**Kick-off: integrated servo drive for machine axes**

Builders of packaging, labelling and handling machines want to bolt on a complete axis instead of wiring a motor to a drive in a cabinet. We will develop an integrated servo drive: motor, position feedback, power stage and positioning controller in one body. It turns a pulley, coupling or screw endlessly in both directions and needs no holding brake. Plan for 5,000 a year at a middle price.

**Given by the machine**
- Mounting pad 57.2 mm square, four M5 screws on a 47.14 mm square, register 50 mm 0/-0.05 by 1.6 mm high.
- Plain shaft end, 9 j6 by 20 mm.
- Supply 24 or 36 V DC, 7 A continuous, 8.5 A peak, behind a 10 A fuse. The machine has its own braking resistor controller.
- CAN bus, four 24 V signal lines, and two stop inputs. Loss of either input must remove the torque.
- Up to four cables of 3 to 9 mm, leaving toward the flange or to one side as the customer chooses. Each must stand a pull of 60 N.

**Targets**
- 0.45 N m continuous, 0.72 N m peak.
- 2,600 rpm at 24 V, 4,300 rpm at 36 V.
- 107 N radial at the middle of the shaft end and 104 N axial, with a bearing life of 20,000 hours.
- Position within ±0.1 degrees; unpowered cogging below 2% of continuous torque.
- Air up to 50 °C. IP54, with IP41 accepted at the shaft.
- At most 160 mm behind the mounting face, 75 mm wide and 110 mm high over everything, and 1.6 kg.

We have the usual shop of a drive maker: turning, milling, grinding, winding, electronics and final assembly. Regular suppliers cover sheet metal, castings, forgings, plastics, rubber, extrusions, press work and finishing.

The designer's answer:

**What the axis has to deliver**

At 36 V the shaft gives 0.45 N m × 450 rad/s = 203 W. At 24 V it gives 0.45 × 272 = 122 W. I estimate 26 W of loss in the whole drive, so the supply current is 6.4 A and 6.2 A, inside the 7 A allowed even if the loss reaches 45 W. Peak torque at full speed would need 324 W at the shaft, but 8.5 A at 36 V is only 306 W. Peak torque is therefore for acceleration below full speed.

**Six poles instead of a stepper**

A hybrid stepper with 50 rotor teeth is cheap and strong at standstill. At 4,300 rpm it needs 3,580 Hz in its windings, and on 36 V the inductance would take most of the voltage. A six-pole synchronous motor needs 215 Hz, so I choose that.

The rotor is 32 mm in diameter and the stator stack 22.5 mm long. Continuous torque then asks for 0.45 / (2π × 0.016² × 0.0225) = 12 kPa of shear at the rotor surface, which suits neodymium magnets.

**Electronics behind the motor, connectors above them**

The two main boards and their standoffs make a pack 23.2 mm deep, and the connector box with its lid is 31.6 mm high. Stacked on top of the motor, they give 57.2 + 23.2 + 31.6 = 112 mm, over the limit, and the boards sit on the winding's heat. With the boards behind the motor and the box behind them, the length is about 150 + 32 = 182 mm, also over.

So the boards stand upright behind the motor. The box lies above them and reaches forward over the encoder housing. That gives 150.3 mm behind the mounting face.

**An open stator between two shields**

A 3 mm shell inside a 57.2 mm square leaves iron out to 25.6 mm from the axis. The slots end at 25 mm, so they would have to shrink. I leave the stack exposed and painted, 56.5 mm across, and clamp it between front and rear shields with four M3 × 50 screws. Two 3 mm dowels centre the stack and the rear shield on the front bearing seat.

The stator has 45 sheets of 0.5 mm, nine teeth and 17 turns of 1.0 mm wire on each tooth, impregnated with epoxy. I estimate 0.044 N m per ampere of crest current when warm, so 7.2 A rms gives 0.45 N m and 11.7 A rms gives 0.73 N m. Copper loss is 3 × 7.2² × 0.084 Ω = 13 W cold, about 18 W hot. At 4,300 rpm the back-EMF is about 13 V per phase against 20.8 V from a 36 V bus. At 24 V and 2,600 rpm it is 8 V against 13.9 V.

**Taking out the cogging**

Nine slots and six poles cog 18 times a turn, every 20 degrees. The rotor is therefore two packs of 23 sheets, turned 10 degrees against each other, so that the two pulls oppose. The magnets are crowned for the same purpose. They are bonded and then wound with a glass band. At full speed each 3.3 g magnet pulls outward with about 0.0033 × 0.014 × 450² = 9 N. The running gap is 0.5 mm.

**Bearings and shaft**

The 9 mm shaft end rules out a bearing of 8 mm bore in front. A 6000 (10 × 26 × 8) would fit inside the coil ends. But with both loads in full and the rear spring's 36 N, its equivalent load is about 310 N, and (4,600 / 310)³ million turns last only about 12,500 hours at 4,300 rpm. So a 6201 (12 × 32 × 10) goes there and takes thrust both ways. The front shield is 23.6 mm long to hold it ahead of the coil ends. A 608 floats at the rear against a wave spring of 23 to 36 N. The bearing centres are 46.5 mm apart and the radial load acts 19 mm ahead of the front one. The rear bearing sees 107 × 19 / 46.5 = 44 N and the front one 151 N. Bending in the C45 shaft is highest at the root of the 9 mm end, 107 × 10 / 72 = 15 MPa.

**Reading the angle**

A magnetic sensor is cheaper, but it sits close to the motor's field and needs more correction to hold ±0.1 degrees. I use a 26 mm glass code disc read by an optical chip to 14 bits, or 0.022 degrees. The two glue gaps can put the disc 0.05 mm off centre. At the 10.7 mm track radius that is 0.27 degrees, so each drive's error is measured and stored at final test. The brass hub is set with a gauge while its glue cures.

**Castings, sheets and mouldings at 5,000 a year**

Shields, encoder housing, adapter, electronics housing, rear cover and lid have ribs, pockets and bosses that would be slow to mill. At this volume they are die-cast in A380, with draft on the cast walls and machining only on joints, fits, holes and threads. They weigh about 0.5 kg together. Zinc, at 2.4 times the density, would bring the drive to about 2.2 kg.

Laminations are stamped, 225,000 a year for the stator alone. End insulators are moulded in PA6-GF30 and cable entries in EPDM. The flat gaskets are cut from 1 mm nitrile sheet, and metal stops hold them at 0.8 mm.

**Power, stop and leads**

Six MOSFETs on the back of the power board press on the rear cover through a thermal pad, which keeps their heat away from the motor. Each stop input opens its own switch in the gate drivers' supply, so either one removes the torque.

A ring-shaped star board joins the coils and carries the motor's sockets, so the stator has no loose leads. Three phase leads of 1 mm², a sensor lead and an encoder lead pass through the encoder housing and lie in a loop with a turn of slack. The electronics can then be plugged in while held behind the housing.

Outside cables enter through two rubber entries of four closed cones each, for cables of 3 to 9 mm, one toward the flange and one to the side. Behind each cone a zinc anchor has a saddle for a cable tie, which takes the pull and earths the screen.

**Order of assembly and service**

1. Fit bearing, rotor, circlip and cover to the front shield.
2. Add stator and rear shield, then the motor screws.
3. Fit encoder hub, disc and board.
4. Add encoder housing and adapter with four M4 × 35 screws.
5. Screw the electronics housing on from inside and fit the cable anchor.
6. Plug in the electronics on their rear cover and close it.
7. Fit supply plug, cable entries and lid.

The customer opens only the lid. Once the customer's plugs are pulled, the electronics come out to the rear on four screws.

**Check against the brief**

- **Torque:** 0.45 and 0.73 N m by calculation; to be tested. In 50 °C air the winding can stay below its 110 °C cut-off only when the drive is flanged to a machine that draws heat. How much it must draw isn't worked out yet, and the buyer must say what the pad can take.
- **Speed:** the voltage suffices at both supplies; to be tested under load.
- **Bearing life:** fatigue life is met with both loads in full at 4,300 rpm. With the spring's 36 N added, the equivalent load on the 6201 is about 340 N, and (6,800 / 340)³ million turns last about 31,000 hours, against 20,000 asked. The grease may fail sooner; its life at running temperature must be worked out.
- **Position:** ±0.05 degrees expected after calibration; to be tested.
- **Cogging:** estimated at 1.5%, about 0.007 N m; to be tested.
- **Size:** met, at 150.3 mm of 160 behind the face, 66.7 mm of 75 wide over the side entry and 96.6 mm of 110 high over the earth screw.
- **Mass:** 1.45 kg estimated, within 1.6 kg; to be confirmed by weighing.
- **Sealing:** to be tested. The shaft has only a running gap, for IP41. The rear cover overhangs its upper screws by 16 mm, so its gasket is squeezed less at the top edge, and its seat narrows to 1.5 mm beside those screws. The gasket at the adapter narrows to 1.4 mm at the M4 screw pockets. The cover's bow must be worked out, and the bare metal joints from front shield to adapter need a sealant, which isn't specified yet.
- **Cable pull, stop inputs, CAN and signal lines:** to be tested.
- **Mounting:** met as drawn, with a 47.14 mm hole square, a 50 mm 0/-0.05 by 1.6 mm register and a 9 j6 by 20 mm shaft end.
- **Price:** not costed.

Three more points stay open. The bus capacitors absorb only ½ × 540 µF × (44² - 36²) = 0.17 J before the overvoltage trip, while the bare rotor holds 2.0 J at full speed, so the machine's braking controller is essential, and the buyer must confirm that it acts below 44 V. A reversed supply blows the outside fuse; whether the surge diode survives that has yet to be calculated. The winding sensor's plugs are rated to 105 °C and may pass that by up to 5 K on the way to the 110 °C cut-off. They need a higher rating, or the cut-off a lower setting.

design.py (build123d, millimetres) builds the pieces and their assembly, and ends with product, the parts list, where each made piece names the folder of its shop programs. Part 1 of 2:

FILE: design.py
"""Integrated servo drive with a 57 mm flange: six-pole motor, encoder, power stage, controller and CAN port in one body."""

from functools import cache
from math import cos, pi, radians, sin, tan

from build123d import *


# The shaft points to -y and the flange face is y = 0. Pieces of the motor are built along their own z, which runs to the rear.
BODY = 57.2
HALF = BODY / 2  # also the height of the axis
LENGTH = 150.3
HEIGHT = 92.2
STOCK = 0.4  # on cast faces that are machined
LEAD = 0.4  # lead-in chamfers
PRESS, BEARING_PRESS = 0.02, 0.006  # interference of dowels, and of bearings on their k5 seats
CAST_R = 0.5  # in cast corners
PILOT_PLAY = 0.06
BOND = 0.05  # glue line
GASKET, GASKET_SET, GASKET_BAND = 1, 0.8, 3  # free, squeezed to its metal stops, and across
PITCH = {2.5: 0.45, 3: 0.5, 4: 0.7}
CLEARANCE = {2.5: 2.9, 3: 3.4, 4: 4.5}

# Front shield: NEMA 23 hole square, centring collar 50 0/-0.05
FLANGE_T, FLANGE_R, FLANGE_EDGE = 5.8, 4.5, 0.4
MOUNT_PITCH, MOUNT_D, MOUNT_MOUTH = 47.14, 5.2, 5.8
COLLAR_D, COLLAR_H, COLLAR_UNDER = 50, 1.6, 0.05
FRONT_L, FRONT_W = 23.6, 56.9
NOTCH_R, NOTCH_EDGE_R = 4.7, 2.5  # room for M5 screw heads
COIL_ROOM_R, COIL_ROOM_END_R = 26.4, 25.95
RECESS_D, SEAM = 42.3, 0.3
MOTOR_SCREW, MOTOR_SCREW_L = (24.8, 15), 50
SINK_D, SINK_DEPTH = 6, 3.6
DOWEL_D, DOWEL_L, DOWEL_DEPTH = 3, 32, 5.2  # they centre the stator and the rear shield on the front bearing
FRONT_BEARING, FRONT_BEARING_Y = (12, 32, 10), 4  # 6201
FRONT_HUB_END, FRONT_HUB_BORE = 16, 26  # the hub ends ahead of the coils

# Bearing cover
COVER_D, COVER_T = 42, 4
COVER_PCD, COVER_NOTCH, COVER_NOTCH_DEPTH, COVER_SCREW_L = 36.5, 6, 2.5, 6
COVER_MOUTH_D, COVER_MOUTH_DEPTH = 15, 1.5
COVER_GAP_D, COVER_ROOM_D, COVER_ROOM_Z = 12.6, 26, 3.6  # running gap, IP41
COVER_DRAW = 0.2  # under its rim, so that the screws clamp the bearing's outer ring

# Stator: nine teeth, 17 turns of 1 mm wire each, needle-wound, in star, impregnated
SHEET, STATOR_SHEETS, STATOR_W = 0.5, 45, 56.5
STACK = SHEET * STATOR_SHEETS  # +-0.25: every pack is gauged under pressure, and a sheet is added or left out
TEETH, BORE_D, TOOTH_W, TOOTH_ROOT, SLOT_MOUTH, TIP_BACK = 9, 33, 5.5, 17.9, 2.4, 17.4
SLOT_BOTTOM, SLOT_END, SLOT_R = 24.2, 25, 0.5  # along the tooth, and along the slot
LINER_T = 0.25
INSULATOR_T, INSULATOR_R, INSULATOR_H, GUARD_H = 1.5, 26, 8.5, 6  # the liners run through its plate: 1.5 of creepage
SADDLE_H, SADDLE_R, BACKING_W, BACKING_R = 1, 0.9, 11, 25.7
GATE_ANGLE, GATE_FLAT = 30, 25.4  # a flat behind one tooth keeps the gate's vestige off the shield
KEY_ANGLES, PEG_R, PEG_D, PEG_L = (70, 110, 270), 24.8, 1.5, 2.5  # uneven, so that insulator and star board fit one way only
LUG_R, LUG_W, LUG_H, LUG_PLAY = 24.45, 3, 2, 0.15
WIRE_D, COIL_BUILD, COIL_END_R, COIL_END_GAP, WIRE_HOLE = 1, (2.6, 4.55), 22.4, 3, 1.3
STAR_D, STAR_BORE, PHASE_Y = 51.2, 30, 18.7
SENSOR_ANGLE, SENSOR_R, SENSOR_D, SENSOR_SOCKET_R = 50, 23.3, 2, 19
SENSOR_SOCKET_OFFSET = 0.65  # of its body from its pins

# Rotor: six poles in two packs, 0.2 kg cm2; crowned magnets and half a cogging period between the packs leave 1.5% of cogging
POLES, PACK_SHEETS, SKEW, CORE_D, BAND_D = 6, 23, 10, 25, 32
MAGNET_D, MAGNET_ARC, MAGNET_CROWN_R, MAGNET_L = 31.4, 54, 12, 11.2  # shorter than the shortest pack
NIB_W, NIB_H = 1, 0.7
ROTOR_SHEETS = 2 * PACK_SHEETS
ROTOR_L = SHEET * ROTOR_SHEETS  # each pack is gauged like the stator
DISC_T = 1.5  # balancing discs

# Shaft: end 9 j6 x 20, centre hole DIN 332 DS M3
SHAFT_D, SHAFT_OUT = 9, 20
J6, K5 = (-0.002, 0.007), {8: (0.001, 0.007), 12: (0.001, 0.009)}  # ISO 286; k5 by bearing bore
SHOULDER_D, SEAT_D, SEAT_PRESS, BACK_D, STUB_D, STUB_L = 16.5, 11, 0.09, 10.5, 6, 11
CLIP_GROOVE_D, CLIP_GROOVE_W, CLIP_T = 11.5, 1.1, 1  # DIN 471
CENTRE_D, CENTRE_MOUTH, CENTRE_DEPTH, CENTRE_THREAD, CENTRE_DRILL = 3.2, 5.3, 2.6, 9, 11.5
TAIL_CENTRE_D = 2.5  # for grinding

# Rear shield
REAR_L, CORNER, BEVEL, BEVEL_L = 17.2, 2.8, 10.6, 5.9
REAR_BEARING, REAR_BEARING_Z, SPRING_ROOM = (8, 22, 7), 5.9, 1.6  # 608
REAR_FLOOR, REAR_HUB_Z, REAR_HUB_R, REAR_HUB_BORE = 13.8, 4.9, 13.8, 15
PILOT_D, PILOT_L, PILOT_WALL, PILOT_DEPTH = 52, 2, 2, 2.5
POST_R, POST_D, POST_H, POST_ANGLES = 17, 6, 9.7, (10, 170, 270)
PHASE_WINDOW, SENSOR_WINDOW, WINDOW_DRAFT = (13.8, 7), (9, 7.6), 4  # the star board's sockets look through them
LABEL_W, LABEL_END, LABEL_DEPTH = 30, 15.6, 0.3  # field for the rating plate
TIE_PITCH, TIE_L, TIE_SINK, TIE_SINK_D = 46, 35, 5, 7.6

# Encoder, its housing and the adapter
CODE_D, CODE_BORE, CODE_T, CODE_TRACK_R, CODE_GAP = 26, 11.6, 1, 10.7, 1.6  # glass disc, read in reflection
HUB_D, HUB_L, READER_W, READER_H, READER_ANGLE = 16, 5.7, 5, 0.9, 315
ENCODER_BOARD_D, ENCODER_BOARD_FLAT, ENCODER_SOCKET_Y = 42, 11.5, 7.5
ENCODER_L, ADAPTER_L = 22.7, 10
BULKHEAD, BULKHEAD_WINDOW, BULKHEAD_WINDOW_Y = (15, 19.2), (26, 19), 12.8  # closes the encoder's room and stiffens its walls
WINDOW_D, WINDOW_PILOT_L, ADAPTER_WEB, ADAPTER_LAND = 42, 2.6, 4.4, 50.2
HOUSING_SCREW, HOUSING_SCREW_L = (31, 42), 8
CLOCK_PIN_D, CLOCK_PIN_L, CLOCK_PIN_DEPTH, CLOCK_HOLE, CLOCK_HOLE_DEPTH = 2.5, 8, 4.5, 2.7, 4  # one at each pilot
SHIELD_PIN, ADAPTER_PIN, HOUSING_PIN = (-24.8, 15), (24.8, -15), (-22.2, 13)

# Stations along the axis
STATOR_Y = FRONT_L
REAR_Y = STATOR_Y + STACK
ENCODER_Y = REAR_Y + REAR_L
ADAPTER_Y = ENCODER_Y + ENCODER_L
HOUSING_Y = ADAPTER_Y + ADAPTER_L
ROTOR_Y = STATOR_Y + (STACK - ROTOR_L) / 2
SEAT_START, SEAT_END = ROTOR_Y - DISC_T, ROTOR_Y + ROTOR_L + DISC_T + 0.3
REAR_BEARING_Y = REAR_Y + REAR_BEARING_Z
STUB_Y = REAR_BEARING_Y + REAR_BEARING[2] + 0.5
SHAFT_END = STUB_Y + STUB_L
READER_Y = ENCODER_Y + POST_H
HUB_Y = READER_Y - READER_H - CODE_GAP - HUB_L  # set with a gauge while its glue cures

# Electronics housing: its own y runs from the face that meets the adapter
HOUSING_L, HOUSING_H, WALL, BOX_L, BOX_R, BOX_Z = 46.5, 86, 3, 73, 3.5, 58
BOX_FRONT = LENGTH - BOX_L - HOUSING_Y
BOX_FLOOR, SIDE_WALL = 60.6, 3.8  # the side walls spread the heat
FOOT_DRAFT = 0.6  # underside
REAR_STOCK = 0.8
COLUMN, REAR_COLUMN_L, HATCH_W, HATCH_TOP = 8, 9, 40, 82
LEDGE_X, LEDGE_Z, LEDGE_ENDS = 17.3, 55.5, {1: 11, -1: 38}  # by side
LID_SCREW_X, LID_SCREW_YS, LID_SCREW_L = 25, (80.8, 139.5), 8
BACK_SCREW_X, BACK_SCREW_ZS, BACK_SCREW_L, BACK_SCREW_SEAT = 24, (4.6, 70), 8, 2.6
BACK_SCREW_BOSS, BACK_NOTCH = 4.2, 2.5  # from each screw to the inside, and to the gasket

# Cable entries, for cables of 3 to 9
ENTRY_W, ENTRY_Z, ENTRY_TOP, ENTRY_T, ENTRY_R, ENTRY_OUT = 47.8, 58.6, 88.2, 2.2, 5, 9.5
SIDE_ENTRY_Y = 109.9
CONES = [(-13, 69.2), (-4.8, 77.5), (4.8, 69.2), (13, 77.5)]
CONE_STEPS, CONE_WALL = (10.5, 9, 7.5, 6, 4.5), 0.9
NECK_W, NECK_Z, TONGUE, LIP, LIP_T = 38.4, 62.8, 2, 1.4, 1
BEAD_W, BEAD_H, BEAD_SQUEEZE = 1.1, 1.15, 0.25  # seals round the notch

# Cable anchor: a saddle behind each cone takes a 2.5 cable tie, and earths the screen that is folded back under it
ANCHOR_Z, ANCHOR_T, ANCHOR_DRAFT = 62.2, 2.8, 1.5
ANCHOR_X, ANCHOR_FRONT, ANCHOR_BAR, ANCHOR_SIDE_BAR, ANCHOR_EAR = 24.7, 86.2, 5, 3.8, 7
TIE_WAIST, TIE_WEB, TIE_CHEEK = 3, 2.2, (5.6, 2)
ANCHOR_SCREWS, ANCHOR_SCREW_L = [(21.2, 102.5), (-21.2, 129.2)], 8
ANCHOR_PEGS, ANCHOR_PEG_D, ANCHOR_PAD_D = [(x, 89.8) for x in (-21.2, 21.2)], 3, 5.4

# Rear cover and lid
BACK_Y = HOUSING_Y + HOUSING_L + GASKET_SET
BACK_R, BACK_CREST_Z, BACK_WALL, BACK_RIM = 300, 40, 3, 4.2
LID_Z = HOUSING_H + GASKET_SET
LID_T = HEIGHT - LID_Z
BACK_H = LID_Z - 0.4
LID_POCKET_R, LID_POCKET_DEPTH = 3.3, 2.8
LID_WALL, LID_LIP, LID_LIP_H = 3, 1.6, 2.2
EARTH, EARTH_SCREW_L = (21, 88.5), 8

# Boards: places are x and z of the product
PCB, PCB_HOLE, PCB_SCREW_L = 1.6, 2.7, 6
POWER_Y, STANDOFF_L = 141, 20  # the back of the power board
CONTROL_Y = POWER_Y - PCB - STANDOFF_L
BOARD_W, BOARD_Z, BOARD_FOOT_W, BOARD_FOOT = 47.8, 10, 35, 5.5
POWER_SHOULDER, POWER_TAB_W, POWER_TOP = 59.5, 38, 80.5
CONTROL_SHOULDER, CONTROL_TAB_W, CONTROL_TOP = 54.4, 32.8, 57.5
CONTROL_WINDOW = (25, 8)  # a finger at each end of the phase plug
STACK_HOLES = [(x, z) for x in (-20.5, 20.5) for z in (14, 51)]
FET_PITCH, FET_Z, FET_H = 6.5, 33, 1
FETS = [((k - 2.5) * FET_PITCH, FET_Z) for k in range(6)]
PAD_SIZE, PAD_T, PAD_SET = (40, 9), 2, 1.6
CAPACITORS, PHASE_SOCKET, SUPPLY_SOCKET = [(x, 56) for x in (-11, 0, 11)], (0, 21.5), (3.5, 74)
STACK_HEADER, STACK_COLUMNS = (0, 9.5), 13
BACK_POSTS, BACK_POST_D = [(SUPPLY_SOCKET[0] + x, 76) for x in (-8, 8)], 4.6
ENCODER_INLET, SENSOR_INLET = (20.3, 26), (-20, 22.5)
STOP_X, CAN_X, SIGNAL_X = -11.6, -2.6, 9.6  # their mouths look up from the control board's edge, under the lowest cable
POWER_PITCH, PHASE_PITCH, SIGNAL_PITCH, CAN_PITCH = 5.08, 3.5, 3, 2.5
PHASE_HOLE, SIGNAL_PEG, CAN_PEG = 1.9, (3, 4.6), (1.7, 3.2)  # a socket's peg: its hole, and how far that lies under the mouth

UP = (Align.CENTER, Align.CENTER, Align.MIN)
DOWN = (Align.CENTER, Align.CENTER, Align.MAX)


def polar(r, angle):
    return r * cos(radians(angle)), r * sin(radians(angle))


def turned(point, angle):
    c, s = polar(1, angle)
    return point[0] * c - point[1] * s, point[0] * s + point[1] * c


def corners(width, height):
    return [(a * width / 2, b * height / 2) for a, b in ((1, 1), (-1, 1), (-1, -1), (1, -1))]


def mirrored(right):
    return right + [(-p[0], *p[1:]) for p in right[::-1]]


def slope(length, angle):
    return length * tan(radians(angle))


MOUNTS = corners(MOUNT_PITCH, MOUNT_PITCH)
MOTOR_SCREWS = [turned(MOTOR_SCREW, 90 * k) for k in range(4)]
DOWELS = [turned(MOTOR_SCREW[::-1], 180 * k) for k in range(2)]
THIRDS = (30, 150, 270)
COVER_SCREWS = [polar(COVER_PCD / 2, a) for a in THIRDS]
POSTS = [polar(POST_R, a) for a in POST_ANGLES]
PEGS = [polar(PEG_R, a) for a in KEY_ANGLES]
TIES = corners(TIE_PITCH, TIE_PITCH)
HOUSING_SCREWS = corners(*HOUSING_SCREW)
TOOTH_ANGLES = [90 - 360 / TEETH * (k + 0.5) for k in range(TEETH)]
SLOT_ANGLES = [90 - 360 / TEETH * k for k in range(TEETH)]
COIL_ENDS = [(COIL_END_R, COIL_END_GAP / 2), (COIL_END_R, -COIL_END_GAP / 2)]
PHASE_PINS = [k * PHASE_PITCH for k in (-1, 0, 1)]
SENSOR_SEAT = Rot(0, 0, SENSOR_ANGLE - 90) * Pos(0, SENSOR_SOCKET_R)
READER = polar(CODE_TRACK_R, READER_ANGLE)
LID_SCREWS = [(x, y) for x in (-LID_SCREW_X, LID_SCREW_X) for y in LID_SCREW_YS]
BACK_SCREWS = [(x, z) for x in (-BACK_SCREW_X, BACK_SCREW_X) for z in BACK_SCREW_ZS]

# How far each screw enters its thread
COVER_GRIP = COVER_SCREW_L - (COVER_T - COVER_NOTCH_DEPTH) - COVER_DRAW
MOTOR_GRIP = SINK_DEPTH + MOTOR_SCREW_L - REAR_Y
TIE_GRIP = TIE_L - ENCODER_L - (ADAPTER_L - TIE_SINK)
PCB_GRIP = PCB_SCREW_L - PCB
HOUSING_GRIP = HOUSING_SCREW_L - WALL
BACK_GRIP = BACK_SCREW_L - BACK_SCREW_SEAT - GASKET_SET
LID_GRIP = LID_SCREW_L - (HEIGHT - LID_POCKET_DEPTH - HOUSING_H)
ANCHOR_GRIP = ANCHOR_SCREW_L - ANCHOR_T
WASHER_T, SPRING_WASHER_T = 0.8, 0.5
EARTH_GRIP = EARTH_SCREW_L - WASHER_T - SPRING_WASHER_T


def anticlockwise(points):
    area = sum(a[0] * b[1] - a[1] * b[0] for a, b in zip(points, [*points[1:], points[0]]))
    return list(points if area > 0 else points[::-1])


def outline(points, plane=Plane.XY):
    """A polygon; a third number rounds that corner."""
    with BuildSketch(plane) as sketch:
        Polygon(*[p[:2] for p in anticlockwise(points)], align=None)
        for x, y, radius in (p for p in points if len(p) > 2):
            fillet(sketch.vertices().sort_by_distance((x, y, 0))[0], radius)
    return sketch.sketch


def shrunk(points, by):
    """The same polygon with every side moved inward."""
    points, result = anticlockwise(points), []
    for a, b, c in zip([points[-1], *points], points, [*points[1:], points[0]]):
        u, v = (Vector(*q[:2]) - Vector(*p[:2]) for p, q in ((a, b), (b, c)))
        u, v = u.normalized(), v.normalized()
        shift, convex = (u + v) * by / (1 + u.dot(v)), u.cross(v).Z > 0
        result.append((b[0] - shift.Y, b[1] + shift.X, *[r - by if convex else r + by for r in b[2:]]))
    return result


def drafted(points, plane, length, draft):
    """A polygon extruded from its plane, narrowing by the draft; length is signed."""
    with BuildPart() as body:
        loft([outline(shrunk(points, 0), plane), outline(shrunk(points, slope(abs(length), draft)), plane.offset(length))], ruled=True)
    return body.part


def section(*points):
    """Half a section (radius, z), to be revolved."""
    return outline(points, Plane.XZ)


def tap_depths(size, grip):
    """Depth of the thread and of its core hole, for a screw that enters by grip."""
    run_out = 1.5 * PITCH[size] + 0.1
    return round(grip + run_out, 1), round(grip + 2 * run_out + 0.1, 1)


def tapped(size, grip):
    """Blind tapped holes, down from the current locations."""
    thread, core = tap_depths(size, grip)
    Cylinder(size / 2, thread, align=DOWN, mode=Mode.SUBTRACT)
    Cylinder((size - PITCH[size]) / 2, core, align=DOWN, mode=Mode.SUBTRACT)


def drilled(d, depth):
    Cylinder(d / 2, depth, align=DOWN, mode=Mode.SUBTRACT)


def reamed(d, depth):
    """Blind seats for pins, with the drilled hole running on."""
    drilled(d, depth)
    drilled(round(d - 0.2, 1), depth + 0.7)


def from_rear(z, points):
    return Locations(*[Pos(x, y, z) for x, y in points])


def from_front(z, points):
    return Locations(*[Pos(x, y, z) * Rot(180, 0, 0) for x, y in points])


def pin(d, length, draft, mode=Mode.ADD):
    """A drafted boss or cored hole, rising from the current locations."""
    Cone(d / 2, d / 2 - slope(length, draft), length, align=UP, mode=mode)


def notched_points(width, notch):
    """The motor's waist: a square whose corners make room for the mounting screws."""
    inner = MOUNT_PITCH / 2 - notch
    corner = [(width / 2, inner, NOTCH_EDGE_R), (inner, inner, notch), (inner, width / 2, NOTCH_EDGE_R)]
    return [(*turned(p, 90 * k), p[2]) for k in range(4) for p in corner]


def chamfered_square(z):
    return outline([turned(p, 90 * k) for k in range(4) for p in ((HALF, HALF - CORNER), (HALF - CORNER, HALF))], Plane.XY.offset(z))


def pilot_stock(d, z, length):
    """A cast ring that is turned to a pilot; length is signed."""
    r, end = d / 2, z + length
    return section((r + STOCK + 0.1, z), (r + STOCK, end), (r - PILOT_WALL, end), (r - PILOT_WALL - 0.2, z))


def pilot_cut(d, z, length):
    """What turning takes from a joint face and its pilot; length is signed."""
    r, end, way = (d - PILOT_PLAY) / 2, z + length, 1 if length > 0 else -1
    return section((r, z), (BODY, z), (BODY, end), (r - LEAD, end), (r, end - way * LEAD))


# ---------------------------------------------------------------- motor

RECESS_FLOOR = COVER_T - COLLAR_H + COVER_DRAW
FRONT_SHOULDER = FRONT_BEARING_Y + FRONT_BEARING[2]


@cache
def front_shield_casting():
    seat, recess = FRONT_BEARING[1] / 2, RECESS_D / 2
    with BuildPart() as sink:
        pin(SINK_D - 0.7, SINK_DEPTH, 4)
        fillet(sink.edges().sort_by(Axis.Z)[-1], CAST_R)
    with BuildPart() as casting:
        with BuildSketch(Plane.XY.offset(-STOCK)):
            RectangleRounded(BODY, BODY, FLANGE_R)
        extrude(amount=FLANGE_T + STOCK, taper=1)
        add(drafted(notched_points(FRONT_W, NOTCH_R), Plane.XY.offset(FLANGE_T), FRONT_L + STOCK - FLANGE_T, 1))
        with from_front(-STOCK, [(0, 0)]):
            pin(COLLAR_D + 2 * STOCK, COLLAR_H - STOCK, 4)
        # Room for the coil ends, round the bearing hub
        revolve(section((0, FRONT_L + STOCK), (COIL_ROOM_R, FRONT_L + STOCK), (COIL_ROOM_END_R, 6, 2),
                        (18.7, 5.6, 1), (18.2, FRONT_HUB_END, 0.8), (0, FRONT_HUB_END)), Axis.Z, mode=Mode.SUBTRACT)
        with from_rear(5, COVER_SCREWS):
            pin(6.2, 5.6, 4)
        revolve(section((0, -COLLAR_H), (recess - 0.3, -COLLAR_H), (recess - 0.6, RECESS_FLOOR - STOCK, 0.8), (seat - 0.25, RECESS_FLOOR - STOCK), (seat - 0.75, FRONT_SHOULDER - STOCK, 0.8),
                        (FRONT_HUB_BORE / 2 - 0.25, FRONT_SHOULDER - STOCK), (FRONT_HUB_BORE / 2 - STOCK, FRONT_HUB_END), (0, FRONT_HUB_END)), Axis.Z, mode=Mode.SUBTRACT)
        with from_front(FLANGE_T, MOUNTS):
            pin(MOUNT_D - 0.5, FLANGE_T + STOCK, 3, Mode.SUBTRACT)
        with from_rear(-STOCK, MOTOR_SCREWS):
            add(sink.part, mode=Mode.SUBTRACT)
    return casting.part


def make_front_shield():
    seat, recess = FRONT_BEARING[1] / 2, RECESS_D / 2
    with BuildPart() as shield:
        add(front_shield_casting())
        revolve(pilot_cut(COLLAR_D + PILOT_PLAY, 0, -COLLAR_H), Axis.Z, mode=Mode.SUBTRACT)
        revolve(section((0, -COLLAR_H), (recess + SEAM, -COLLAR_H), (recess, SEAM - COLLAR_H), (recess, RECESS_FLOOR), (seat + LEAD, RECESS_FLOOR), (seat, RECESS_FLOOR + LEAD),
                        (seat, FRONT_SHOULDER), (FRONT_HUB_BORE / 2, FRONT_SHOULDER), (FRONT_HUB_BORE / 2, FRONT_HUB_END), (0, FRONT_HUB_END)), Axis.Z, mode=Mode.SUBTRACT)
        split(bisect_by=Plane.XY.offset(FRONT_L), keep=Keep.BOTTOM)
        chamfer(shield.faces().filter_by(Plane.XY).sort_by(Axis.Z)[1].outer_wire().edges(), FLANGE_EDGE)
        with from_front(0, MOUNTS):
            drilled(MOUNT_D, FLANGE_T)
        with from_rear(0, MOUNTS):
            pin(MOUNT_MOUTH, 1, 45, Mode.SUBTRACT)
        with from_front(0, MOTOR_SCREWS):
            drilled(CLEARANCE[3], FRONT_L)
            drilled(SINK_D, SINK_DEPTH)
        with from_front(RECESS_FLOOR, COVER_SCREWS):
            tapped(2.5, COVER_GRIP)
        with from_rear(FRONT_L, DOWELS):
            reamed(DOWEL_D - PRESS, DOWEL_DEPTH)
    return shield.part


COVER_SPIGOT_D, COVER_L = FRONT_BEARING[1] - 0.1, FRONT_BEARING_Y + COLLAR_H


def make_bearing_cover():
    rim, spigot = COVER_D / 2, COVER_SPIGOT_D / 2
    with BuildPart() as cover:
        revolve(section((COVER_MOUTH_D / 2, 0), (rim - SEAM, 0), (rim, SEAM), (rim, COVER_T), (spigot, COVER_T), (spigot, COVER_L - LEAD), (spigot - LEAD, COVER_L),
                        (COVER_ROOM_D / 2, COVER_L), (COVER_ROOM_D / 2, COVER_ROOM_Z), (COVER_GAP_D / 2, COVER_ROOM_Z), (COVER_GAP_D / 2, COVER_MOUTH_DEPTH),
                        (COVER_MOUTH_D / 2, COVER_MOUTH_DEPTH)), Axis.Z)
        with BuildSketch():
            with PolarLocations(COVER_PCD / 2 + COVER_NOTCH / 2, 3, THIRDS[0]):
                SlotCenterToCenter(COVER_NOTCH, COVER_NOTCH)
        extrude(amount=COVER_NOTCH_DEPTH, mode=Mode.SUBTRACT)
        with from_front(0, COVER_SCREWS):
            drilled(CLEARANCE[2.5], COVER_T)
    return cover.part


def make_shaft():
    end, front, rear, stub = SHAFT_D / 2, (FRONT_BEARING[0] + BEARING_PRESS) / 2, (REAR_BEARING[0] + BEARING_PRESS) / 2, STUB_D / 2
    shoulder, seat, back, seat_end = SHOULDER_D / 2, (SEAT_D + SEAT_PRESS) / 2, BACK_D / 2, SEAT_END
    with BuildPart() as shaft:
        revolve(section((0, -SHAFT_OUT), (end - LEAD, -SHAFT_OUT), (end, LEAD - SHAFT_OUT), (end, 0), (front - 0.3, 0), (front, 0.3), (front, FRONT_SHOULDER),
                        (shoulder, FRONT_SHOULDER), (shoulder, SEAT_START), (seat, SEAT_START), (seat, seat_end), (back, seat_end + 1), (back, REAR_BEARING_Y),
                        (rear, REAR_BEARING_Y), (rear, STUB_Y - LEAD), (rear - LEAD, STUB_Y), (stub, STUB_Y), (stub, SHAFT_END - LEAD), (stub - LEAD, SHAFT_END),
                        (TAIL_CENTRE_D / 2, SHAFT_END), (0, SHAFT_END - TAIL_CENTRE_D / 2 / tan(radians(30)))), Axis.Z)
        with BuildSketch(Plane.XY.offset(FRONT_BEARING_Y)):
            Circle(shoulder)
            Circle(CLIP_GROOVE_D / 2, mode=Mode.SUBTRACT)
        extrude(amount=-CLIP_GROOVE_W, mode=Mode.SUBTRACT)
        with from_front(-SHAFT_OUT, [(0, 0)]):
            drilled(3 - PITCH[3], CENTRE_DRILL)
            drilled(3, CENTRE_THREAD)
            drilled(CENTRE_D, CENTRE_DEPTH)
        with from_rear(-SHAFT_OUT, [(0, 0)]):
            pin(CENTRE_MOUTH, CENTRE_DEPTH, 30, Mode.SUBTRACT)
    return shaft.part


def slot_points(inset=0.0, lined=False):
    """One slot about +x, from inside the bore; inset moves its walls in. A lined slot closes square to the teeth."""
    half, radius = 180 / TEETH, SLOT_R - inset
    (c, s), root, bottom, end = polar(1, half), TOOTH_ROOT + inset, SLOT_BOTTOM - inset, SLOT_END - inset
    flank = [turned((u, TOOTH_W / 2 + inset), -half) for u in (root, bottom)]
    tip = (root - SLOT_MOUTH / 2 * s) / c if lined else TIP_BACK
    side = [(BORE_D / 2 - 1.5, -SLOT_MOUTH / 2), (tip, -SLOT_MOUTH / 2), *[(*p, radius) for p in flank], (end, (end * c - bottom) / s, radius)]
    return [*side, *[(p[0], -p[1], *p[2:]) for p in side[::-1]]]


STATOR_NOTCH_R, STATOR_SCREW_HOLE, STATOR_DOWEL_HOLE, STATOR_PEG_HOLE = NOTCH_R + 0.2, CLEARANCE[3], DOWEL_D + 0.04, PEG_D + 0.2
LINER_L, COIL_CORE_L = STACK + 2 * INSULATOR_T, STACK + 2 * (INSULATOR_T + SADDLE_H)
COIL_ENDS_U, COIL_LIMIT = (TOOTH_ROOT + LINER_T + BOND, SLOT_BOTTOM - LINER_T - BOND), SLOT_END - LINER_T - BOND


def make_stator_lamination():
    slot = outline(slot_points())
    with BuildPart() as lamination:
        with BuildSketch():
            add(outline(notched_points(STATOR_W, STATOR_NOTCH_R)))
            Circle(BORE_D / 2, mode=Mode.SUBTRACT)
            with PolarLocations(0, TEETH, SLOT_ANGLES[0]):
                add(slot, mode=Mode.SUBTRACT)
            for d, places in ((STATOR_SCREW_HOLE, MOTOR_SCREWS), (STATOR_DOWEL_HOLE, DOWELS), (STATOR_PEG_HOLE, PEGS)):
                with Locations(*places):
                    Circle(d / 2, mode=Mode.SUBTRACT)
        extrude(amount=SHEET)
    return lamination.part


def make_slot_liner():
    with BuildPart() as liner:
        with BuildSketch():
            add(outline(slot_points(lined=True)))
            add(outline(slot_points(LINER_T, lined=True)), mode=Mode.SUBTRACT)
            Rectangle(2 * TOOTH_ROOT + 4, SLOT_MOUTH + 0.4, mode=Mode.SUBTRACT)
        extrude(amount=LINER_L)
    return liner.part


def make_end_insulator():
    window, top, half = outline(slot_points(lined=True)), Plane.XY.offset(INSULATOR_T), TOOTH_W / 2
    with BuildPart() as saddle:  # the wire bends over its round edges
        crest = INSULATOR_T + SADDLE_H
        extrude(outline([(-half, 0), (half, 0), (half, crest, SADDLE_R), (-half, crest, SADDLE_R)], Plane.YZ.offset(TOOTH_ROOT - 0.3)), SLOT_BOTTOM - TOOTH_ROOT + 0.6)
    with BuildPart() as backings:  # they keep the coils off the shield, and carry the star board
        with BuildSketch(top):
            with PolarLocations(SLOT_BOTTOM, TEETH, TOOTH_ANGLES[0]):
                Rectangle(2, BACKING_W, align=(Align.MIN, Align.CENTER))
        extrude(amount=INSULATOR_H - INSULATOR_T, taper=0.75)
        with BuildSketch(Plane.XY.offset(INSULATOR_H)):  # three lugs centre and clock it
            with Locations(*[Rot(0, 0, a) * Pos(LUG_R, 0) for a in KEY_ANGLES]):
                Rectangle(2, LUG_W, align=(Align.MIN, Align.CENTER))
        extrude(amount=LUG_H, taper=2)
        pin(2 * BACKING_R, INSULATOR_H + LUG_H, 0.75, Mode.INTERSECT)
    with BuildPart() as insulator:
        with BuildSketch():
            Circle(INSULATOR_R)
            Circle(BORE_D / 2 + 0.3, mode=Mode.SUBTRACT)
            with PolarLocations(0, TEETH, SLOT_ANGLES[0]):
                add(window, mode=Mode.SUBTRACT)
        extrude(amount=INSULATOR_T)
        add(backings.part)
        with BuildSketch():
            with Locations(Rot(0, 0, GATE_ANGLE) * Pos(GATE_FLAT, 0)):
                Rectangle(2, 2 * BACKING_W, align=(Align.MIN, Align.CENTER))
        extrude(amount=INSULATOR_H, taper=-0.75, mode=Mode.SUBTRACT)
        # The guards keep the coils off the rotor
        with BuildSketch(top):
            with PolarLocations(TOOTH_ROOT - 0.55, TEETH, TOOTH_ANGLES[0]):
                Rectangle(1, 9)
        extrude(amount=GUARD_H - INSULATOR_T, taper=0.75)
        with PolarLocations(0, TEETH, TOOTH_ANGLES[0]):
            add(saddle.part)
        with from_front(0, PEGS):
            pin(PEG_D, PEG_L, 1.5)
    return insulator.part


def make_coil():
    """The turns on one tooth, drawn as one body, with both wire ends"""
    width, bend = TOOTH_W + 2 * LINER_T, SADDLE_R + LINER_T
    with BuildPart() as coil:
        for u, build in zip(COIL_ENDS_U, COIL_BUILD):
            with BuildSketch(Plane.YZ.offset(u)):
                RectangleRounded(width + 2 * build, COIL_CORE_L + 1.8 * build, build + bend)
        loft(ruled=True)
        with BuildSketch(Plane.YZ):
            RectangleRounded(width, COIL_CORE_L, bend)
        extrude(amount=HALF, mode=Mode.SUBTRACT)
        with Locations(*[Rot(0, 0, way * 180 / TEETH) * Pos(COIL_LIMIT, 0) for way in (1, -1)]):
            Box(2, BODY, BODY, align=(Align.MIN, Align.CENTER, Align.CENTER), mode=Mode.SUBTRACT)
        with from_rear(COIL_CORE_L / 2 + 1, COIL_ENDS):
            Cylinder(WIRE_D / 2, INSULATOR_H - INSULATOR_T - SADDLE_H + PCB - 0.3, align=UP)
    return coil.part


def make_winding_resin():
    """It soaks coils and liners, and is drawn only where it fills the needle's lane"""
    side = [turned((u, TOOTH_W / 2 + LINER_T + build), -180 / TEETH) for u, build in zip(COIL_ENDS_U, COIL_BUILD)]
    with BuildPart() as resin:
        with BuildSketch():
            add(outline([*side, *[(x, -y) for x, y in side[::-1]]]))
            Rectangle(2 * COIL_LIMIT, BODY, mode=Mode.INTERSECT)
        extrude(amount=LINER_L)
    return resin.part


def make_star_board():
    with BuildPart() as board:
        with BuildSketch():
            Circle(STAR_D / 2)
            Circle(STAR_BORE / 2, mode=Mode.SUBTRACT)
            with Locations(*[turned(p, a) for a in TOOTH_ANGLES for p in COIL_ENDS]):
                Circle(WIRE_HOLE / 2, mode=Mode.SUBTRACT)
            with Locations(*[(x, PHASE_Y) for x in PHASE_PINS]):
                Circle(PHASE_HOLE / 2, mode=Mode.SUBTRACT)
            with Locations(*[Rot(0, 0, a) * Pos(LUG_R - LUG_PLAY, 0) for a in KEY_ANGLES]):
                RectangleRounded(4, LUG_W + 2 * LUG_PLAY, 0.5, align=(Align.MIN, Align.CENTER), mode=Mode.SUBTRACT)
        extrude(amount=PCB)
    return board.part


def make_rotor_lamination():
    with BuildPart() as lamination:
        with BuildSketch():
            Circle(CORE_D / 2)
            with PolarLocations(CORE_D / 2, POLES):  # nibs space the magnets
                RectangleRounded(2 * NIB_H, NIB_W, 0.3)
            Circle(SEAT_D / 2, mode=Mode.SUBTRACT)
        extrude(amount=SHEET)
    return lamination.part


def make_balancing_disc():
    with BuildPart() as disc:
        with BuildSketch():
            Circle(MAGNET_D / 2)
            Circle(SEAT_D / 2, mode=Mode.SUBTRACT)
        extrude(amount=DISC_T)
    return disc.part


def make_magnet():
    with BuildPart() as magnet:
        with BuildSketch():
            with Locations((MAGNET_D / 2 - MAGNET_CROWN_R, 0)):
                Circle(MAGNET_CROWN_R)
            add(outline([(0, 0), polar(HALF, -MAGNET_ARC / 2), polar(HALF, MAGNET_ARC / 2)]), mode=Mode.INTERSECT)
            Circle(CORE_D / 2 + BOND, mode=Mode.SUBTRACT)
        extrude(amount=MAGNET_L)
    return magnet.part


def make_ring(outer, bore, length):
    with BuildPart() as ring:
        Cylinder(outer / 2, length, align=UP)
        Cylinder(bore / 2, length, align=UP, mode=Mode.SUBTRACT)
    return ring.part


REAR_SEAT_D, REAR_SEAT_FLOOR = REAR_BEARING[1] + 0.02, REAR_BEARING_Z + REAR_BEARING[2] + SPRING_ROOM


@cache
def rear_shield_casting():
    face, seat = REAR_L + STOCK, REAR_SEAT_D / 2
    bevel_start, bevel_rise = BODY - BEVEL - 0.3, (BEVEL - CORNER) / BEVEL_L
    with BuildPart() as casting:
        extrude(chamfered_square(face), -face - STOCK, taper=1)
        for z in (-STOCK, face):  # the four corners are bevelled toward the stator
            with BuildSketch(Plane.XY.offset(z)):
                RegularPolygon(bevel_start + z * bevel_rise, 4)
        loft(ruled=True, mode=Mode.INTERSECT)
        revolve(pilot_stock(PILOT_D, face, PILOT_L - STOCK), Axis.Z)
        with from_rear(face, POSTS):
            pin(POST_D + 0.5, POST_H, 2)
        with from_front(face, TIES):
            pin(3.1, tap_depths(4, TIE_GRIP)[1] + STOCK, 2, Mode.SUBTRACT)
        # Room for coil ends and star board, round the bearing hub
        revolve(section((0, -STOCK), (COIL_ROOM_R + 0.05, -STOCK), (COIL_ROOM_END_R, REAR_FLOOR, 1.2), (REAR_HUB_R + 0.5, REAR_FLOOR, 0.8), (REAR_HUB_R, REAR_HUB_Z), (seat - 0.25, REAR_HUB_Z),
                        (seat - 0.75, REAR_SEAT_FLOOR - STOCK, 0.8), (REAR_HUB_BORE / 2 + 0.3, REAR_SEAT_FLOOR - STOCK), (REAR_HUB_BORE / 2, face), (0, face)), Axis.Z, mode=Mode.SUBTRACT)
        with BuildSketch(Plane.XY.offset(REAR_FLOOR)):
            with Locations((0, PHASE_Y)):
                SlotOverall(*PHASE_WINDOW)
            with Locations(SENSOR_SEAT):
                RectangleRounded(*SENSOR_WINDOW, 1.2)
        extrude(amount=face - REAR_FLOOR, taper=WINDOW_DRAFT, mode=Mode.SUBTRACT)
        with BuildSketch(Plane.XY.offset(LABEL_END)):
            with Locations((HALF - LABEL_DEPTH, 0)):
                Rectangle(2, LABEL_W, align=(Align.MIN, Align.CENTER))
        extrude(amount=-face, taper=-0.75, mode=Mode.SUBTRACT)
    return casting.part


def make_rear_shield():
    seat = REAR_SEAT_D / 2
    with BuildPart() as shield:
        add(rear_shield_casting())
        split(bisect_by=Plane.XY, keep=Keep.TOP)
        split(bisect_by=Plane.XY.offset(REAR_L + POST_H), keep=Keep.BOTTOM)
        revolve(pilot_cut(PILOT_D, REAR_L, PILOT_L), Axis.Z, mode=Mode.SUBTRACT)
        revolve(section((0, REAR_HUB_Z), (seat + LEAD, REAR_HUB_Z), (seat, REAR_HUB_Z + LEAD), (seat, REAR_SEAT_FLOOR), (0, REAR_SEAT_FLOOR)), Axis.Z, mode=Mode.SUBTRACT)
        with from_front(0, MOTOR_SCREWS):
            tapped(3, MOTOR_GRIP)
        with from_front(0, DOWELS):
            reamed(DOWEL_D + 0.03, DOWEL_DEPTH)
        with from_rear(REAR_L, [SHIELD_PIN]):
            reamed(CLOCK_PIN_D - PRESS, CLOCK_PIN_DEPTH)
        with from_rear(REAR_L, TIES):
            tapped(4, TIE_GRIP)
        with from_rear(REAR_L + POST_H, POSTS):
            tapped(2.5, PCB_GRIP)
    return shield.part


# ---------------------------------------------------------------- encoder and adapter

HUB_BORE, HUB_SPIGOT_D, HUB_SEAT = STUB_D + BOND, CODE_BORE - BOND, HUB_L - CODE_T


def make_encoder_hub():
    r, bore, spigot = HUB_D / 2, HUB_BORE / 2, HUB_SPIGOT_D / 2
    with BuildPart() as hub:
        revolve(section((bore, 0), (r, 0), (r, HUB_SEAT), (spigot, HUB_SEAT), (spigot, HUB_L - SEAM), (spigot - SEAM, HUB_L), (bore + SEAM, HUB_L), (bore, HUB_L - SEAM)), Axis.Z)
    return hub.part


def make_encoder_board():
    with BuildPart() as board:
        with BuildSketch():
            Circle(ENCODER_BOARD_D / 2)
            with Locations((0, ENCODER_BOARD_FLAT)):  # the phase plug and the sensor's lead pass over this flat
                Rectangle(BODY, BODY, align=(Align.CENTER, Align.MIN), mode=Mode.SUBTRACT)
            with Locations(*POSTS):
                Circle(PCB_HOLE / 2, mode=Mode.SUBTRACT)
        extrude(amount=PCB)
    return board.part


@cache
def encoder_housing_casting():
    r, middle, end = PILOT_D / 2 - 0.35, ENCODER_L / 2, ENCODER_L + STOCK
    front, rear = BULKHEAD
    with BuildPart() as casting:
        extrude(chamfered_square(-STOCK), end + STOCK, taper=0.75)
        revolve(section((0, -STOCK), (r, -STOCK), (r - slope(front, 2.6), front, 1.5), (0, front)), Axis.Z, mode=Mode.SUBTRACT)
        revolve(section((0, end), (r, end), (r - 0.35, rear, 0.9), (0, rear)), Axis.Z, mode=Mode.SUBTRACT)
        with BuildSketch(Plane.XY.offset(front)):
            with Locations((0, BULKHEAD_WINDOW_Y)):
                RectangleRounded(*BULKHEAD_WINDOW, 6)
        extrude(amount=rear - front, taper=5, mode=Mode.SUBTRACT)
        for side in (from_rear(-STOCK, TIES), from_front(end, TIES)):
            with side:
                pin(CLEARANCE[4] + 1.1, middle + STOCK, 2.8, Mode.SUBTRACT)
    return casting.part


def make_encoder_housing():
    r = PILOT_D / 2
    with BuildPart() as housing:
        add(encoder_housing_casting())
        for z, way in ((0, 1), (ENCODER_L, -1)):
            revolve(section((0, z - way), (BODY, z - way), (BODY, z), (r + LEAD, z), (r, z + way * LEAD), (r, z + way * PILOT_DEPTH), (0, z + way * PILOT_DEPTH)), Axis.Z, mode=Mode.SUBTRACT)
        for side in (from_front(0, [SHIELD_PIN]), from_rear(ENCODER_L, [ADAPTER_PIN])):
            with side:
                drilled(CLOCK_HOLE, CLOCK_HOLE_DEPTH)
    return housing.part


@cache
def adapter_casting():
    face, room, window, floor = ADAPTER_L + STOCK, PILOT_D / 2 - PILOT_WALL, WINDOW_D / 2 - PILOT_WALL, ADAPTER_L - ADAPTER_WEB
    end = ADAPTER_L + WINDOW_PILOT_L
    with BuildPart() as casting:
        extrude(chamfered_square(-STOCK), face + STOCK, taper=1.5)
        with from_front(-STOCK, [(0, 0)]):
            pin(PILOT_D + 2 * STOCK + 0.2, PILOT_L - STOCK, 4)
        revolve(section((0, face - 1), (window + 4, face - 1), (window + 4, face), (WINDOW_D / 2 + STOCK + 0.1, face, 0.8), (WINDOW_D / 2 + STOCK, end), (0, end)), Axis.Z)
        revolve(section((0, -PILOT_L), (room, -PILOT_L), (room - 1, floor, 1.2), (window + 0.4, floor, 1), (window, end), (0, end)), Axis.Z, mode=Mode.SUBTRACT)
        with from_front(face, TIES):
            pin(TIE_SINK_D - 0.6, TIE_SINK, 4, Mode.SUBTRACT)
    return casting.part


def make_adapter():
    with BuildPart() as adapter:
        add(adapter_casting())
        revolve(pilot_cut(PILOT_D, 0, -PILOT_L), Axis.Z, mode=Mode.SUBTRACT)
        revolve(pilot_cut(WINDOW_D, ADAPTER_L, WINDOW_PILOT_L), Axis.Z, mode=Mode.SUBTRACT)
        # The housing bears on the square land; its gasket lies in the rebate round it
        with BuildSketch(Plane.XY.offset(ADAPTER_L)):
            Rectangle(2 * BODY, 2 * BODY)
            Rectangle(ADAPTER_LAND, ADAPTER_LAND, mode=Mode.SUBTRACT)
        extrude(amount=-GASKET_SET, mode=Mode.SUBTRACT)
        with from_rear(ADAPTER_L, TIES):
            drilled(CLEARANCE[4], ADAPTER_L)
            drilled(TIE_SINK_D, TIE_SINK)
        with from_rear(ADAPTER_L, HOUSING_SCREWS):
            tapped(3, HOUSING_GRIP)
        for side in (from_front(0, [ADAPTER_PIN]), from_rear(ADAPTER_L, [HOUSING_PIN])):
            with side:
                reamed(CLOCK_PIN_D - PRESS, CLOCK_PIN_DEPTH)
    return adapter.part


def make_housing_gasket():
    half = ADAPTER_LAND / 2 + 0.1 + GASKET_BAND
    rim = [turned(p, 90 * k) for k in range(4) for p in ((half, half - CORNER + 0.2), (half - CORNER + 0.2, half))]
    with BuildPart() as gasket:
        with BuildSketch():
            add(outline(rim))
            add(outline(shrunk(rim, GASKET_BAND)), mode=Mode.SUBTRACT)
        extrude(amount=GASKET)
    return gasket.part


# ---------------------------------------------------------------- electronics housing

INSIDE = HALF - SIDE_WALL
HOUSING_TOP, HOUSING_END = HOUSING_H + STOCK, HOUSING_L + REAR_STOCK


def facing_front(y):
    """x and z of the product as a sketch plane at y."""
    return Plane.XZ.offset(-y)


def box_mouth(front, rear, inset, column, rear_column):
    """The top opening of the box, round its four screw columns."""
    x, post = HALF - inset, HALF - column
    right = [(post, front + inset, 1.2), (post, front + column, column - inset - 1.4), (x, front + column, 1.2),
             (x, rear - rear_column, 1.2), (post, rear - rear_column, 3), (post, rear - inset, 1.2)]
    return mirrored(right)


def entry_u(grow):
    """The notch that takes a cable entry, open at the top and drafted 1 degree."""
    half, bottom, top = NECK_W / 2 + grow, NECK_Z - grow, HOUSING_TOP
    flare = slope(top - bottom, 1)
    return [(-half - flare, top), (-half, bottom, 3 + grow), (half, bottom, 3 + grow), (half + flare, top)]


ENTRY_SEATS = [facing_front(BOX_FRONT), Plane((-HALF, SIDE_ENTRY_Y - HOUSING_Y, 0), x_dir=(0, -1, 0), z_dir=(-1, 0, 0))]


@cache
def housing_lower_room():
    """What the core forms from the rear: the room for the upright boards, the hatch above it and the window to the motor"""
    boss_x, boss_z, roof_y = BACK_SCREW_X - BACK_SCREW_BOSS, BACK_SCREW_ZS[0] + BACK_SCREW_BOSS, HOUSING_L - REAR_COLUMN_L - 1
    right = [(boss_x, WALL, 1.6), (boss_x, boss_z, 2.6), (INSIDE, boss_z, 1.6), (INSIDE, BOX_FLOOR + 4)]
    with BuildPart() as room:
        add(drafted(mirrored(right), facing_front(HOUSING_END), HOUSING_END - WALL, 0.9))
        fillet(room.faces().sort_by(Axis.Y)[0].edges(), CAST_R)
        roof = [(HOUSING_END, BOX_FLOOR + 1.2), (roof_y, BOX_FLOOR + 0.7), (roof_y - 3, BOX_FLOOR), (0, BOX_FLOOR)]
        extrude(outline([(0, 0), (HOUSING_END, 0), *roof], Plane.YZ), HALF, both=True, mode=Mode.INTERSECT)
        with BuildSketch(facing_front(HOUSING_END)):
            with Locations((0, HATCH_TOP)):
                RectangleRounded(HATCH_W, HALF, 1.5, align=(Align.CENTER, Align.MAX))
        extrude(amount=WALL + REAR_STOCK + 1, taper=3)
        with Locations(Location(facing_front(WALL)) * Pos(0, HALF)):
            pin(WINDOW_D - 0.5, WALL + STOCK, 3)
    return room.part


@cache
def housing_upper_room():
    """What the top slide forms: the connector box, and a notch with a tongue for each cable entry."""
    with BuildPart() as room:
        add(drafted(box_mouth(BOX_FRONT, HOUSING_L, WALL, COLUMN, REAR_COLUMN_L), Plane.XY.offset(HOUSING_TOP), BOX_FLOOR - HOUSING_TOP, 1))
        fillet(room.faces().sort_by(Axis.Z)[0].edges(), CAST_R)
        for seat in ENTRY_SEATS:
            extrude(outline(entry_u(0), seat), -WALL - 1)
            lean = Plane(Location(seat) * Pos(0, HOUSING_TOP, -TONGUE) * Rot(0.7, 0, 0) * Pos(0, -HOUSING_TOP))
            extrude(outline(entry_u(LIP + 0.1), lean), -WALL)
    return room.part


@cache
def housing_casting():
    foot, eave = slope(HOUSING_END + STOCK, FOOT_DRAFT), slope(-BOX_FRONT, 1.2)
    with BuildPart() as casting:
        extrude(outline([(-STOCK, foot), (HOUSING_END, 0), (HOUSING_END, HOUSING_TOP), (BOX_FRONT, HOUSING_TOP), (BOX_FRONT, BOX_Z + eave), (-STOCK, BOX_Z, CAST_R)], Plane.YZ), HALF, both=True)
        fillet(casting.edges().filter_by(Axis.Z).group_by(Axis.Y)[0], BOX_R)
        add(housing_lower_room(), mode=Mode.SUBTRACT)
        add(housing_upper_room(), mode=Mode.SUBTRACT)
        # Two ledges, four pads and two pegs carry the cable anchor
        for way, end in LEDGE_ENDS.items():
            for y, grow in ((WALL, slope(end, 1)), (end, 0)):
                with BuildSketch(facing_front(y)):
                    add(outline([(way * (LEDGE_X - grow), BOX_FLOOR), (way * (LEDGE_X - grow), LEDGE_Z - grow, 1.5), (way * (INSIDE + 0.2), LEDGE_Z - grow), (way * (INSIDE + 0.2), BOX_FLOOR)]))
            loft(ruled=True)
        with from_rear(BOX_FLOOR, [(x, y - HOUSING_Y) for x, y in [*ANCHOR_PEGS, ANCHOR_SCREWS[0]]]):
            pin(ANCHOR_PAD_D, ANCHOR_Z - BOX_FLOOR, 4)
        with from_rear(ANCHOR_Z, [(x, y - HOUSING_Y) for x, y in ANCHOR_PEGS]):
            pin(ANCHOR_PEG_D, ANCHOR_T, 4)
        near, far = ANCHOR_SCREWS[1][1] - HOUSING_Y - ANCHOR_PAD_D / 2, LEDGE_ENDS[-1]  # the rear pad runs into its column
        add(drafted([(-LEDGE_X, near, 1), (-LEDGE_X, far), (1 - HALF, far), (1 - HALF, near)], Plane.XY.offset(BOX_FLOOR), ANCHOR_Z - BOX_FLOOR, 4))
    return casting.part

def make_housing():
    r = WINDOW_D / 2
    front, rear = Location(facing_front(0)), Location(facing_front(HOUSING_L))
    with BuildPart() as housing:
        add(housing_casting())
        split(bisect_by=Plane.XY.offset(HOUSING_H), keep=Keep.BOTTOM)
        split(bisect_by=facing_front(HOUSING_L), keep=Keep.TOP)
        with Locations(front):
            Box(2 * BODY, BOX_Z - 0.2, 1, align=(Align.CENTER, Align.MIN, Align.MIN), mode=Mode.SUBTRACT)
        with Locations(front * Pos(0, HALF)):
            drilled(WINDOW_D, WALL)
            Cone(r - LEAD, r + LEAD, 2 * LEAD, align=DOWN, mode=Mode.SUBTRACT)
            with Locations(*HOUSING_SCREWS):
                drilled(CLEARANCE[3], WALL)
            with Locations((-HOUSING_PIN[0], HOUSING_PIN[1])):
                drilled(CLOCK_HOLE, WALL)
        with Locations(*[rear * Pos(x, z) * Rot(180, 0, 0) for x, z in BACK_SCREWS]):
            tapped(3, BACK_GRIP)
        with from_rear(HOUSING_H, [(x, y - HOUSING_Y) for x, y in LID_SCREWS]):
            tapped(3, LID_GRIP)
        with from_rear(ANCHOR_Z, [(x, y - HOUSING_Y) for x, y in ANCHOR_SCREWS]):
            tapped(2.5, ANCHOR_GRIP)
            drilled(2.5 - PITCH[2.5], ANCHOR_Z - LEDGE_Z + 1)
    return housing.part


def back_opening(inset, pad):
    """The inside of the rear joint, round its four screws."""
    x, post, (low, high) = HALF - inset, BACK_SCREW_X - pad, BACK_SCREW_ZS
    top = HATCH_TOP + WALL - inset
    right = [(post, inset, 1), (post, low + pad, pad - 0.8), (x, low + pad, 1), (x, high - pad, 1), (post, high - pad, pad - 0.8), (post, top, 1)]
    return mirrored(right)


def back_corners(reach):
    """A field at each screw of the rear cover: the lower ones open to their corner, the upper ones to their side."""
    with BuildSketch() as fields:
        for x, z in BACK_SCREWS:
            height = 16 if z < HALF else 2 * reach + 0.4
            with Locations((x + (8 - reach) * (1 if x > 0 else -1), z + reach - height / 2 if z < HALF else z)):
                RectangleRounded(16, height, reach)
    return fields.sketch


def make_rear_cover_gasket():
    """An even band all round, so that it stays soft where the cover overhangs its upper screws"""
    x, pad = HALF - GASKET_BAND, BACK_NOTCH + GASKET_BAND
    above = BACK_SCREW_ZS[1] + pad
    lower = [p for p in back_opening(GASKET_BAND, pad) if p[0] > 0 and p[1] < above]
    upper = [(BACK_SCREW_X - pad, above, pad - 0.8), (x, above, 1), (x, HOUSING_H - GASKET_BAND, 1)]
    with BuildPart() as gasket:
        with BuildSketch():
            RectangleRounded(BODY, HOUSING_H, 0.6, align=(Align.CENTER, Align.MIN))
            add(outline(mirrored(lower + upper)), mode=Mode.SUBTRACT)
            add(back_corners(BACK_NOTCH), mode=Mode.SUBTRACT)
        extrude(amount=GASKET)
    return gasket.part


BACK_BOSS_Z = POWER_Y - BACK_Y
BACK_PAD_Z = BACK_BOSS_Z + FET_H + PAD_SET


@cache
def rear_cover_casting():
    crest = Pos(0, BACK_CREST_Z, LENGTH - BACK_Y - BACK_R) * Rot(0, 90, 0)
    deep = LENGTH - BACK_Y - BACK_WALL + 0.2
    with BuildPart() as hollow:  # the seat of the transistors runs across it
        add(drafted(back_opening(BACK_RIM, 4.4), Plane.XY, LENGTH - BACK_Y, 3))
        with Locations(crest):
            Cylinder(BACK_R - BACK_WALL, BODY, mode=Mode.INTERSECT)
        with BuildSketch(Plane.XY.offset(deep)):
            with Locations((0, FET_Z)):
                Rectangle(BODY, PAD_SIZE[1] + 2)
        extrude(amount=BACK_PAD_Z - deep, taper=4, mode=Mode.SUBTRACT)
        fillet(hollow.faces().filter_by(GeomType.CYLINDER).sort_by(SortBy.AREA)[-2:].edges(), 0.55)
    with BuildPart() as pads:  # they land on metal and limit the gasket's squeeze
        with BuildSketch():
            RectangleRounded(BODY, BACK_H, 1.5, align=(Align.CENTER, Align.MIN))
            add(back_corners(BACK_NOTCH - 0.1), mode=Mode.INTERSECT)
        extrude(amount=-GASKET_SET)
    with BuildPart() as casting:
        with BuildSketch():
            RectangleRounded(BODY, BACK_H, 1.5, align=(Align.CENTER, Align.MIN))
        extrude(amount=LENGTH - BACK_Y + 1, taper=1.5)
        with Locations(crest):
            Cylinder(BACK_R, 2 * BODY, mode=Mode.INTERSECT)
        fillet(casting.faces().sort_by(SortBy.AREA)[-2:].sort_by(Axis.Z)[-1].edges(), 0.8)
        add(hollow.part, mode=Mode.SUBTRACT)
        add(pads.part)
        # Bosses for the board stack, two posts that back the supply socket, and four ribs that pilot in the housing
        with from_front(deep, STACK_HOLES):
            pin(6.4, deep - BACK_BOSS_Z, 4)
        with from_front(BACK_WALL, BACK_POSTS):
            pin(BACK_POST_D, BACK_WALL - BACK_BOSS_Z - 0.1, 4)
        for root, size, places in ((deep, (2.2, 22), [(way * (INSIDE - 1), FET_Z) for way in (1, -1)]), (2.6, (24, 2.2), [(0, WALL + 1.05), (0, HATCH_TOP - 1.05)])):
            with BuildSketch(Plane.XY.offset(root)):
                with Locations(*places):
                    RectangleRounded(*size, 0.8)
            extrude(amount=-root - GASKET_SET - 1.2, taper=3)
        with from_rear(BACK_SCREW_SEAT, BACK_SCREWS):
            Cone(3, 3.3, 5, align=UP, mode=Mode.SUBTRACT)
        with from_front(BACK_SCREW_SEAT, BACK_SCREWS):
            pin(CLEARANCE[3] + 0.4, BACK_SCREW_SEAT + GASKET_SET, 3.4, Mode.SUBTRACT)
    return casting.part


def make_rear_cover():
    with BuildPart() as cover:
        add(rear_cover_casting())
        with from_front(BACK_BOSS_Z, STACK_HOLES):
            tapped(2.5, PCB_GRIP)
    return cover.part


def make_thermal_pad():
    with BuildPart() as pad:
        with BuildSketch():
            RectangleRounded(*PAD_SIZE, 1)
        extrude(amount=PAD_T)
    return pad.part


def make_cable_entry():
    """Its own x runs along the wall, y up, z outward from the wall's face."""
    step = (ENTRY_OUT - ENTRY_T) / len(CONE_STEPS)
    stairs = [(d / 2 - 0.05 * end, ENTRY_T + (k + end) * step) for k, d in enumerate(CONE_STEPS) for end in (0, 1)]
    inner = [(r - CONE_WALL, z - CONE_WALL) for r, z in stairs[1:]]
    back = -TONGUE - LIP_T
    with BuildPart() as cone:
        revolve(section((0, ENTRY_T), *stairs[:-1], (*stairs[-1], 0.5), (0, ENTRY_OUT)), Axis.Z)
    with BuildPart() as hollow:
        revolve(section((0, back), (inner[0][0] + 0.1, back), *inner, (0, inner[-1][1])), Axis.Z)
    with BuildPart() as entry:
        extrude(outline(entry_u(BEAD_SQUEEZE)), -BEAD_W)
        extrude(outline(entry_u(BEAD_SQUEEZE - BEAD_H)), -TONGUE)
        extrude(outline(entry_u(LIP), Plane.XY.offset(-TONGUE)), -LIP_T)
        split(bisect_by=Plane.XZ.offset(-HOUSING_H), keep=Keep.TOP)
        half = ENTRY_W / 2
        extrude(outline([(-half, ENTRY_TOP, 1.2), (-half, ENTRY_Z, ENTRY_R), (half, ENTRY_Z, ENTRY_R), (half, ENTRY_TOP, 1.2)]), ENTRY_T)
        fillet(entry.faces().sort_by(Axis.Z)[-1].edges(), 0.5)
        with Locations(*CONES):
            add(cone.part)
            add(hollow.part, mode=Mode.SUBTRACT)
    return entry.part


def make_cable_anchor():
    """Its own z runs from the pads that it lies on"""
    (_, right_y), (_, left_y) = ANCHOR_SCREWS
    ear, side, bar, half_ear = ANCHOR_X - ANCHOR_EAR, ANCHOR_SIDE_BAR - ANCHOR_X, ANCHOR_FRONT + ANCHOR_BAR, ANCHOR_EAR / 2
    frame = [(-ANCHOR_X, ANCHOR_FRONT, 1.5), (ANCHOR_X, ANCHOR_FRONT, 1.5), (ANCHOR_X, right_y + half_ear, 2.5), (ear, right_y + half_ear, 2.5), (ear, bar, 2),
             (-ear + 2, bar, 2), (side, ANCHOR_FRONT + ANCHOR_EAR + 1.5, 0.8), (side, left_y - half_ear, 0.6), (-ear, left_y - half_ear, 2), (-ear, left_y + half_ear, 2), (-ANCHOR_X, left_y + half_ear, 1.5)]
    # A saddle grows out of a bar along its own y: cheek, waist for the tie, cheek
    cheek, thick, web, root = TIE_CHEEK[0] / 2, TIE_CHEEK[1], TIE_WEB / 2, -CAST_R - 0.1
    saddle = mirrored([(cheek, root - thick, 0.6), (cheek, root, 0.6), (web, root, CAST_R), (web, TIE_WAIST, CAST_R), (cheek, TIE_WAIST, 0.6), (cheek, TIE_WAIST + thick, 0.6)])
    lowest = min(z for _, z in CONES)
    with BuildPart() as anchor:
        add(drafted(frame, Plane.XY, ANCHOR_T, ANCHOR_DRAFT))
        for u, z in CONES:
            with Locations(Pos(u, ANCHOR_FRONT) * Rot(0, 0, 180), Pos(side, SIDE_ENTRY_Y - u) * Rot(0, 0, -90)):
                add(drafted(saddle, Plane.XY, ANCHOR_T + z - lowest, ANCHOR_DRAFT))
        for d, places in ((CLEARANCE[2.5] + 0.3, ANCHOR_SCREWS), (ANCHOR_PEG_D + 0.6, ANCHOR_PEGS)):
            with from_front(ANCHOR_T, places):
                pin(d, ANCHOR_T, 3, Mode.SUBTRACT)
    return anchor.part


LID_FRONT, LID_SEAT_END = LENGTH - BOX_L, HOUSING_Y + HOUSING_L
LID_NOTCH, EARTH_BOSS_D = 1.9, 7.6


def lid_corners(reach):
    """A field at each lid screw, open to its corner."""
    with BuildSketch() as fields:
        for x, y in LID_SCREWS:
            with Locations((x + (8 - reach) * (1 if x > 0 else -1), y + (8 - reach) * (1 if y > SIDE_ENTRY_Y else -1))):
                RectangleRounded(16, 16, reach)
    return fields.sketch


def lid_opening(inset):
    column = HALF - LID_SCREW_X + LID_NOTCH + inset + 0.1
    return box_mouth(LID_FRONT, LID_SEAT_END, inset, column, column + REAR_COLUMN_L - COLUMN - 0.6)
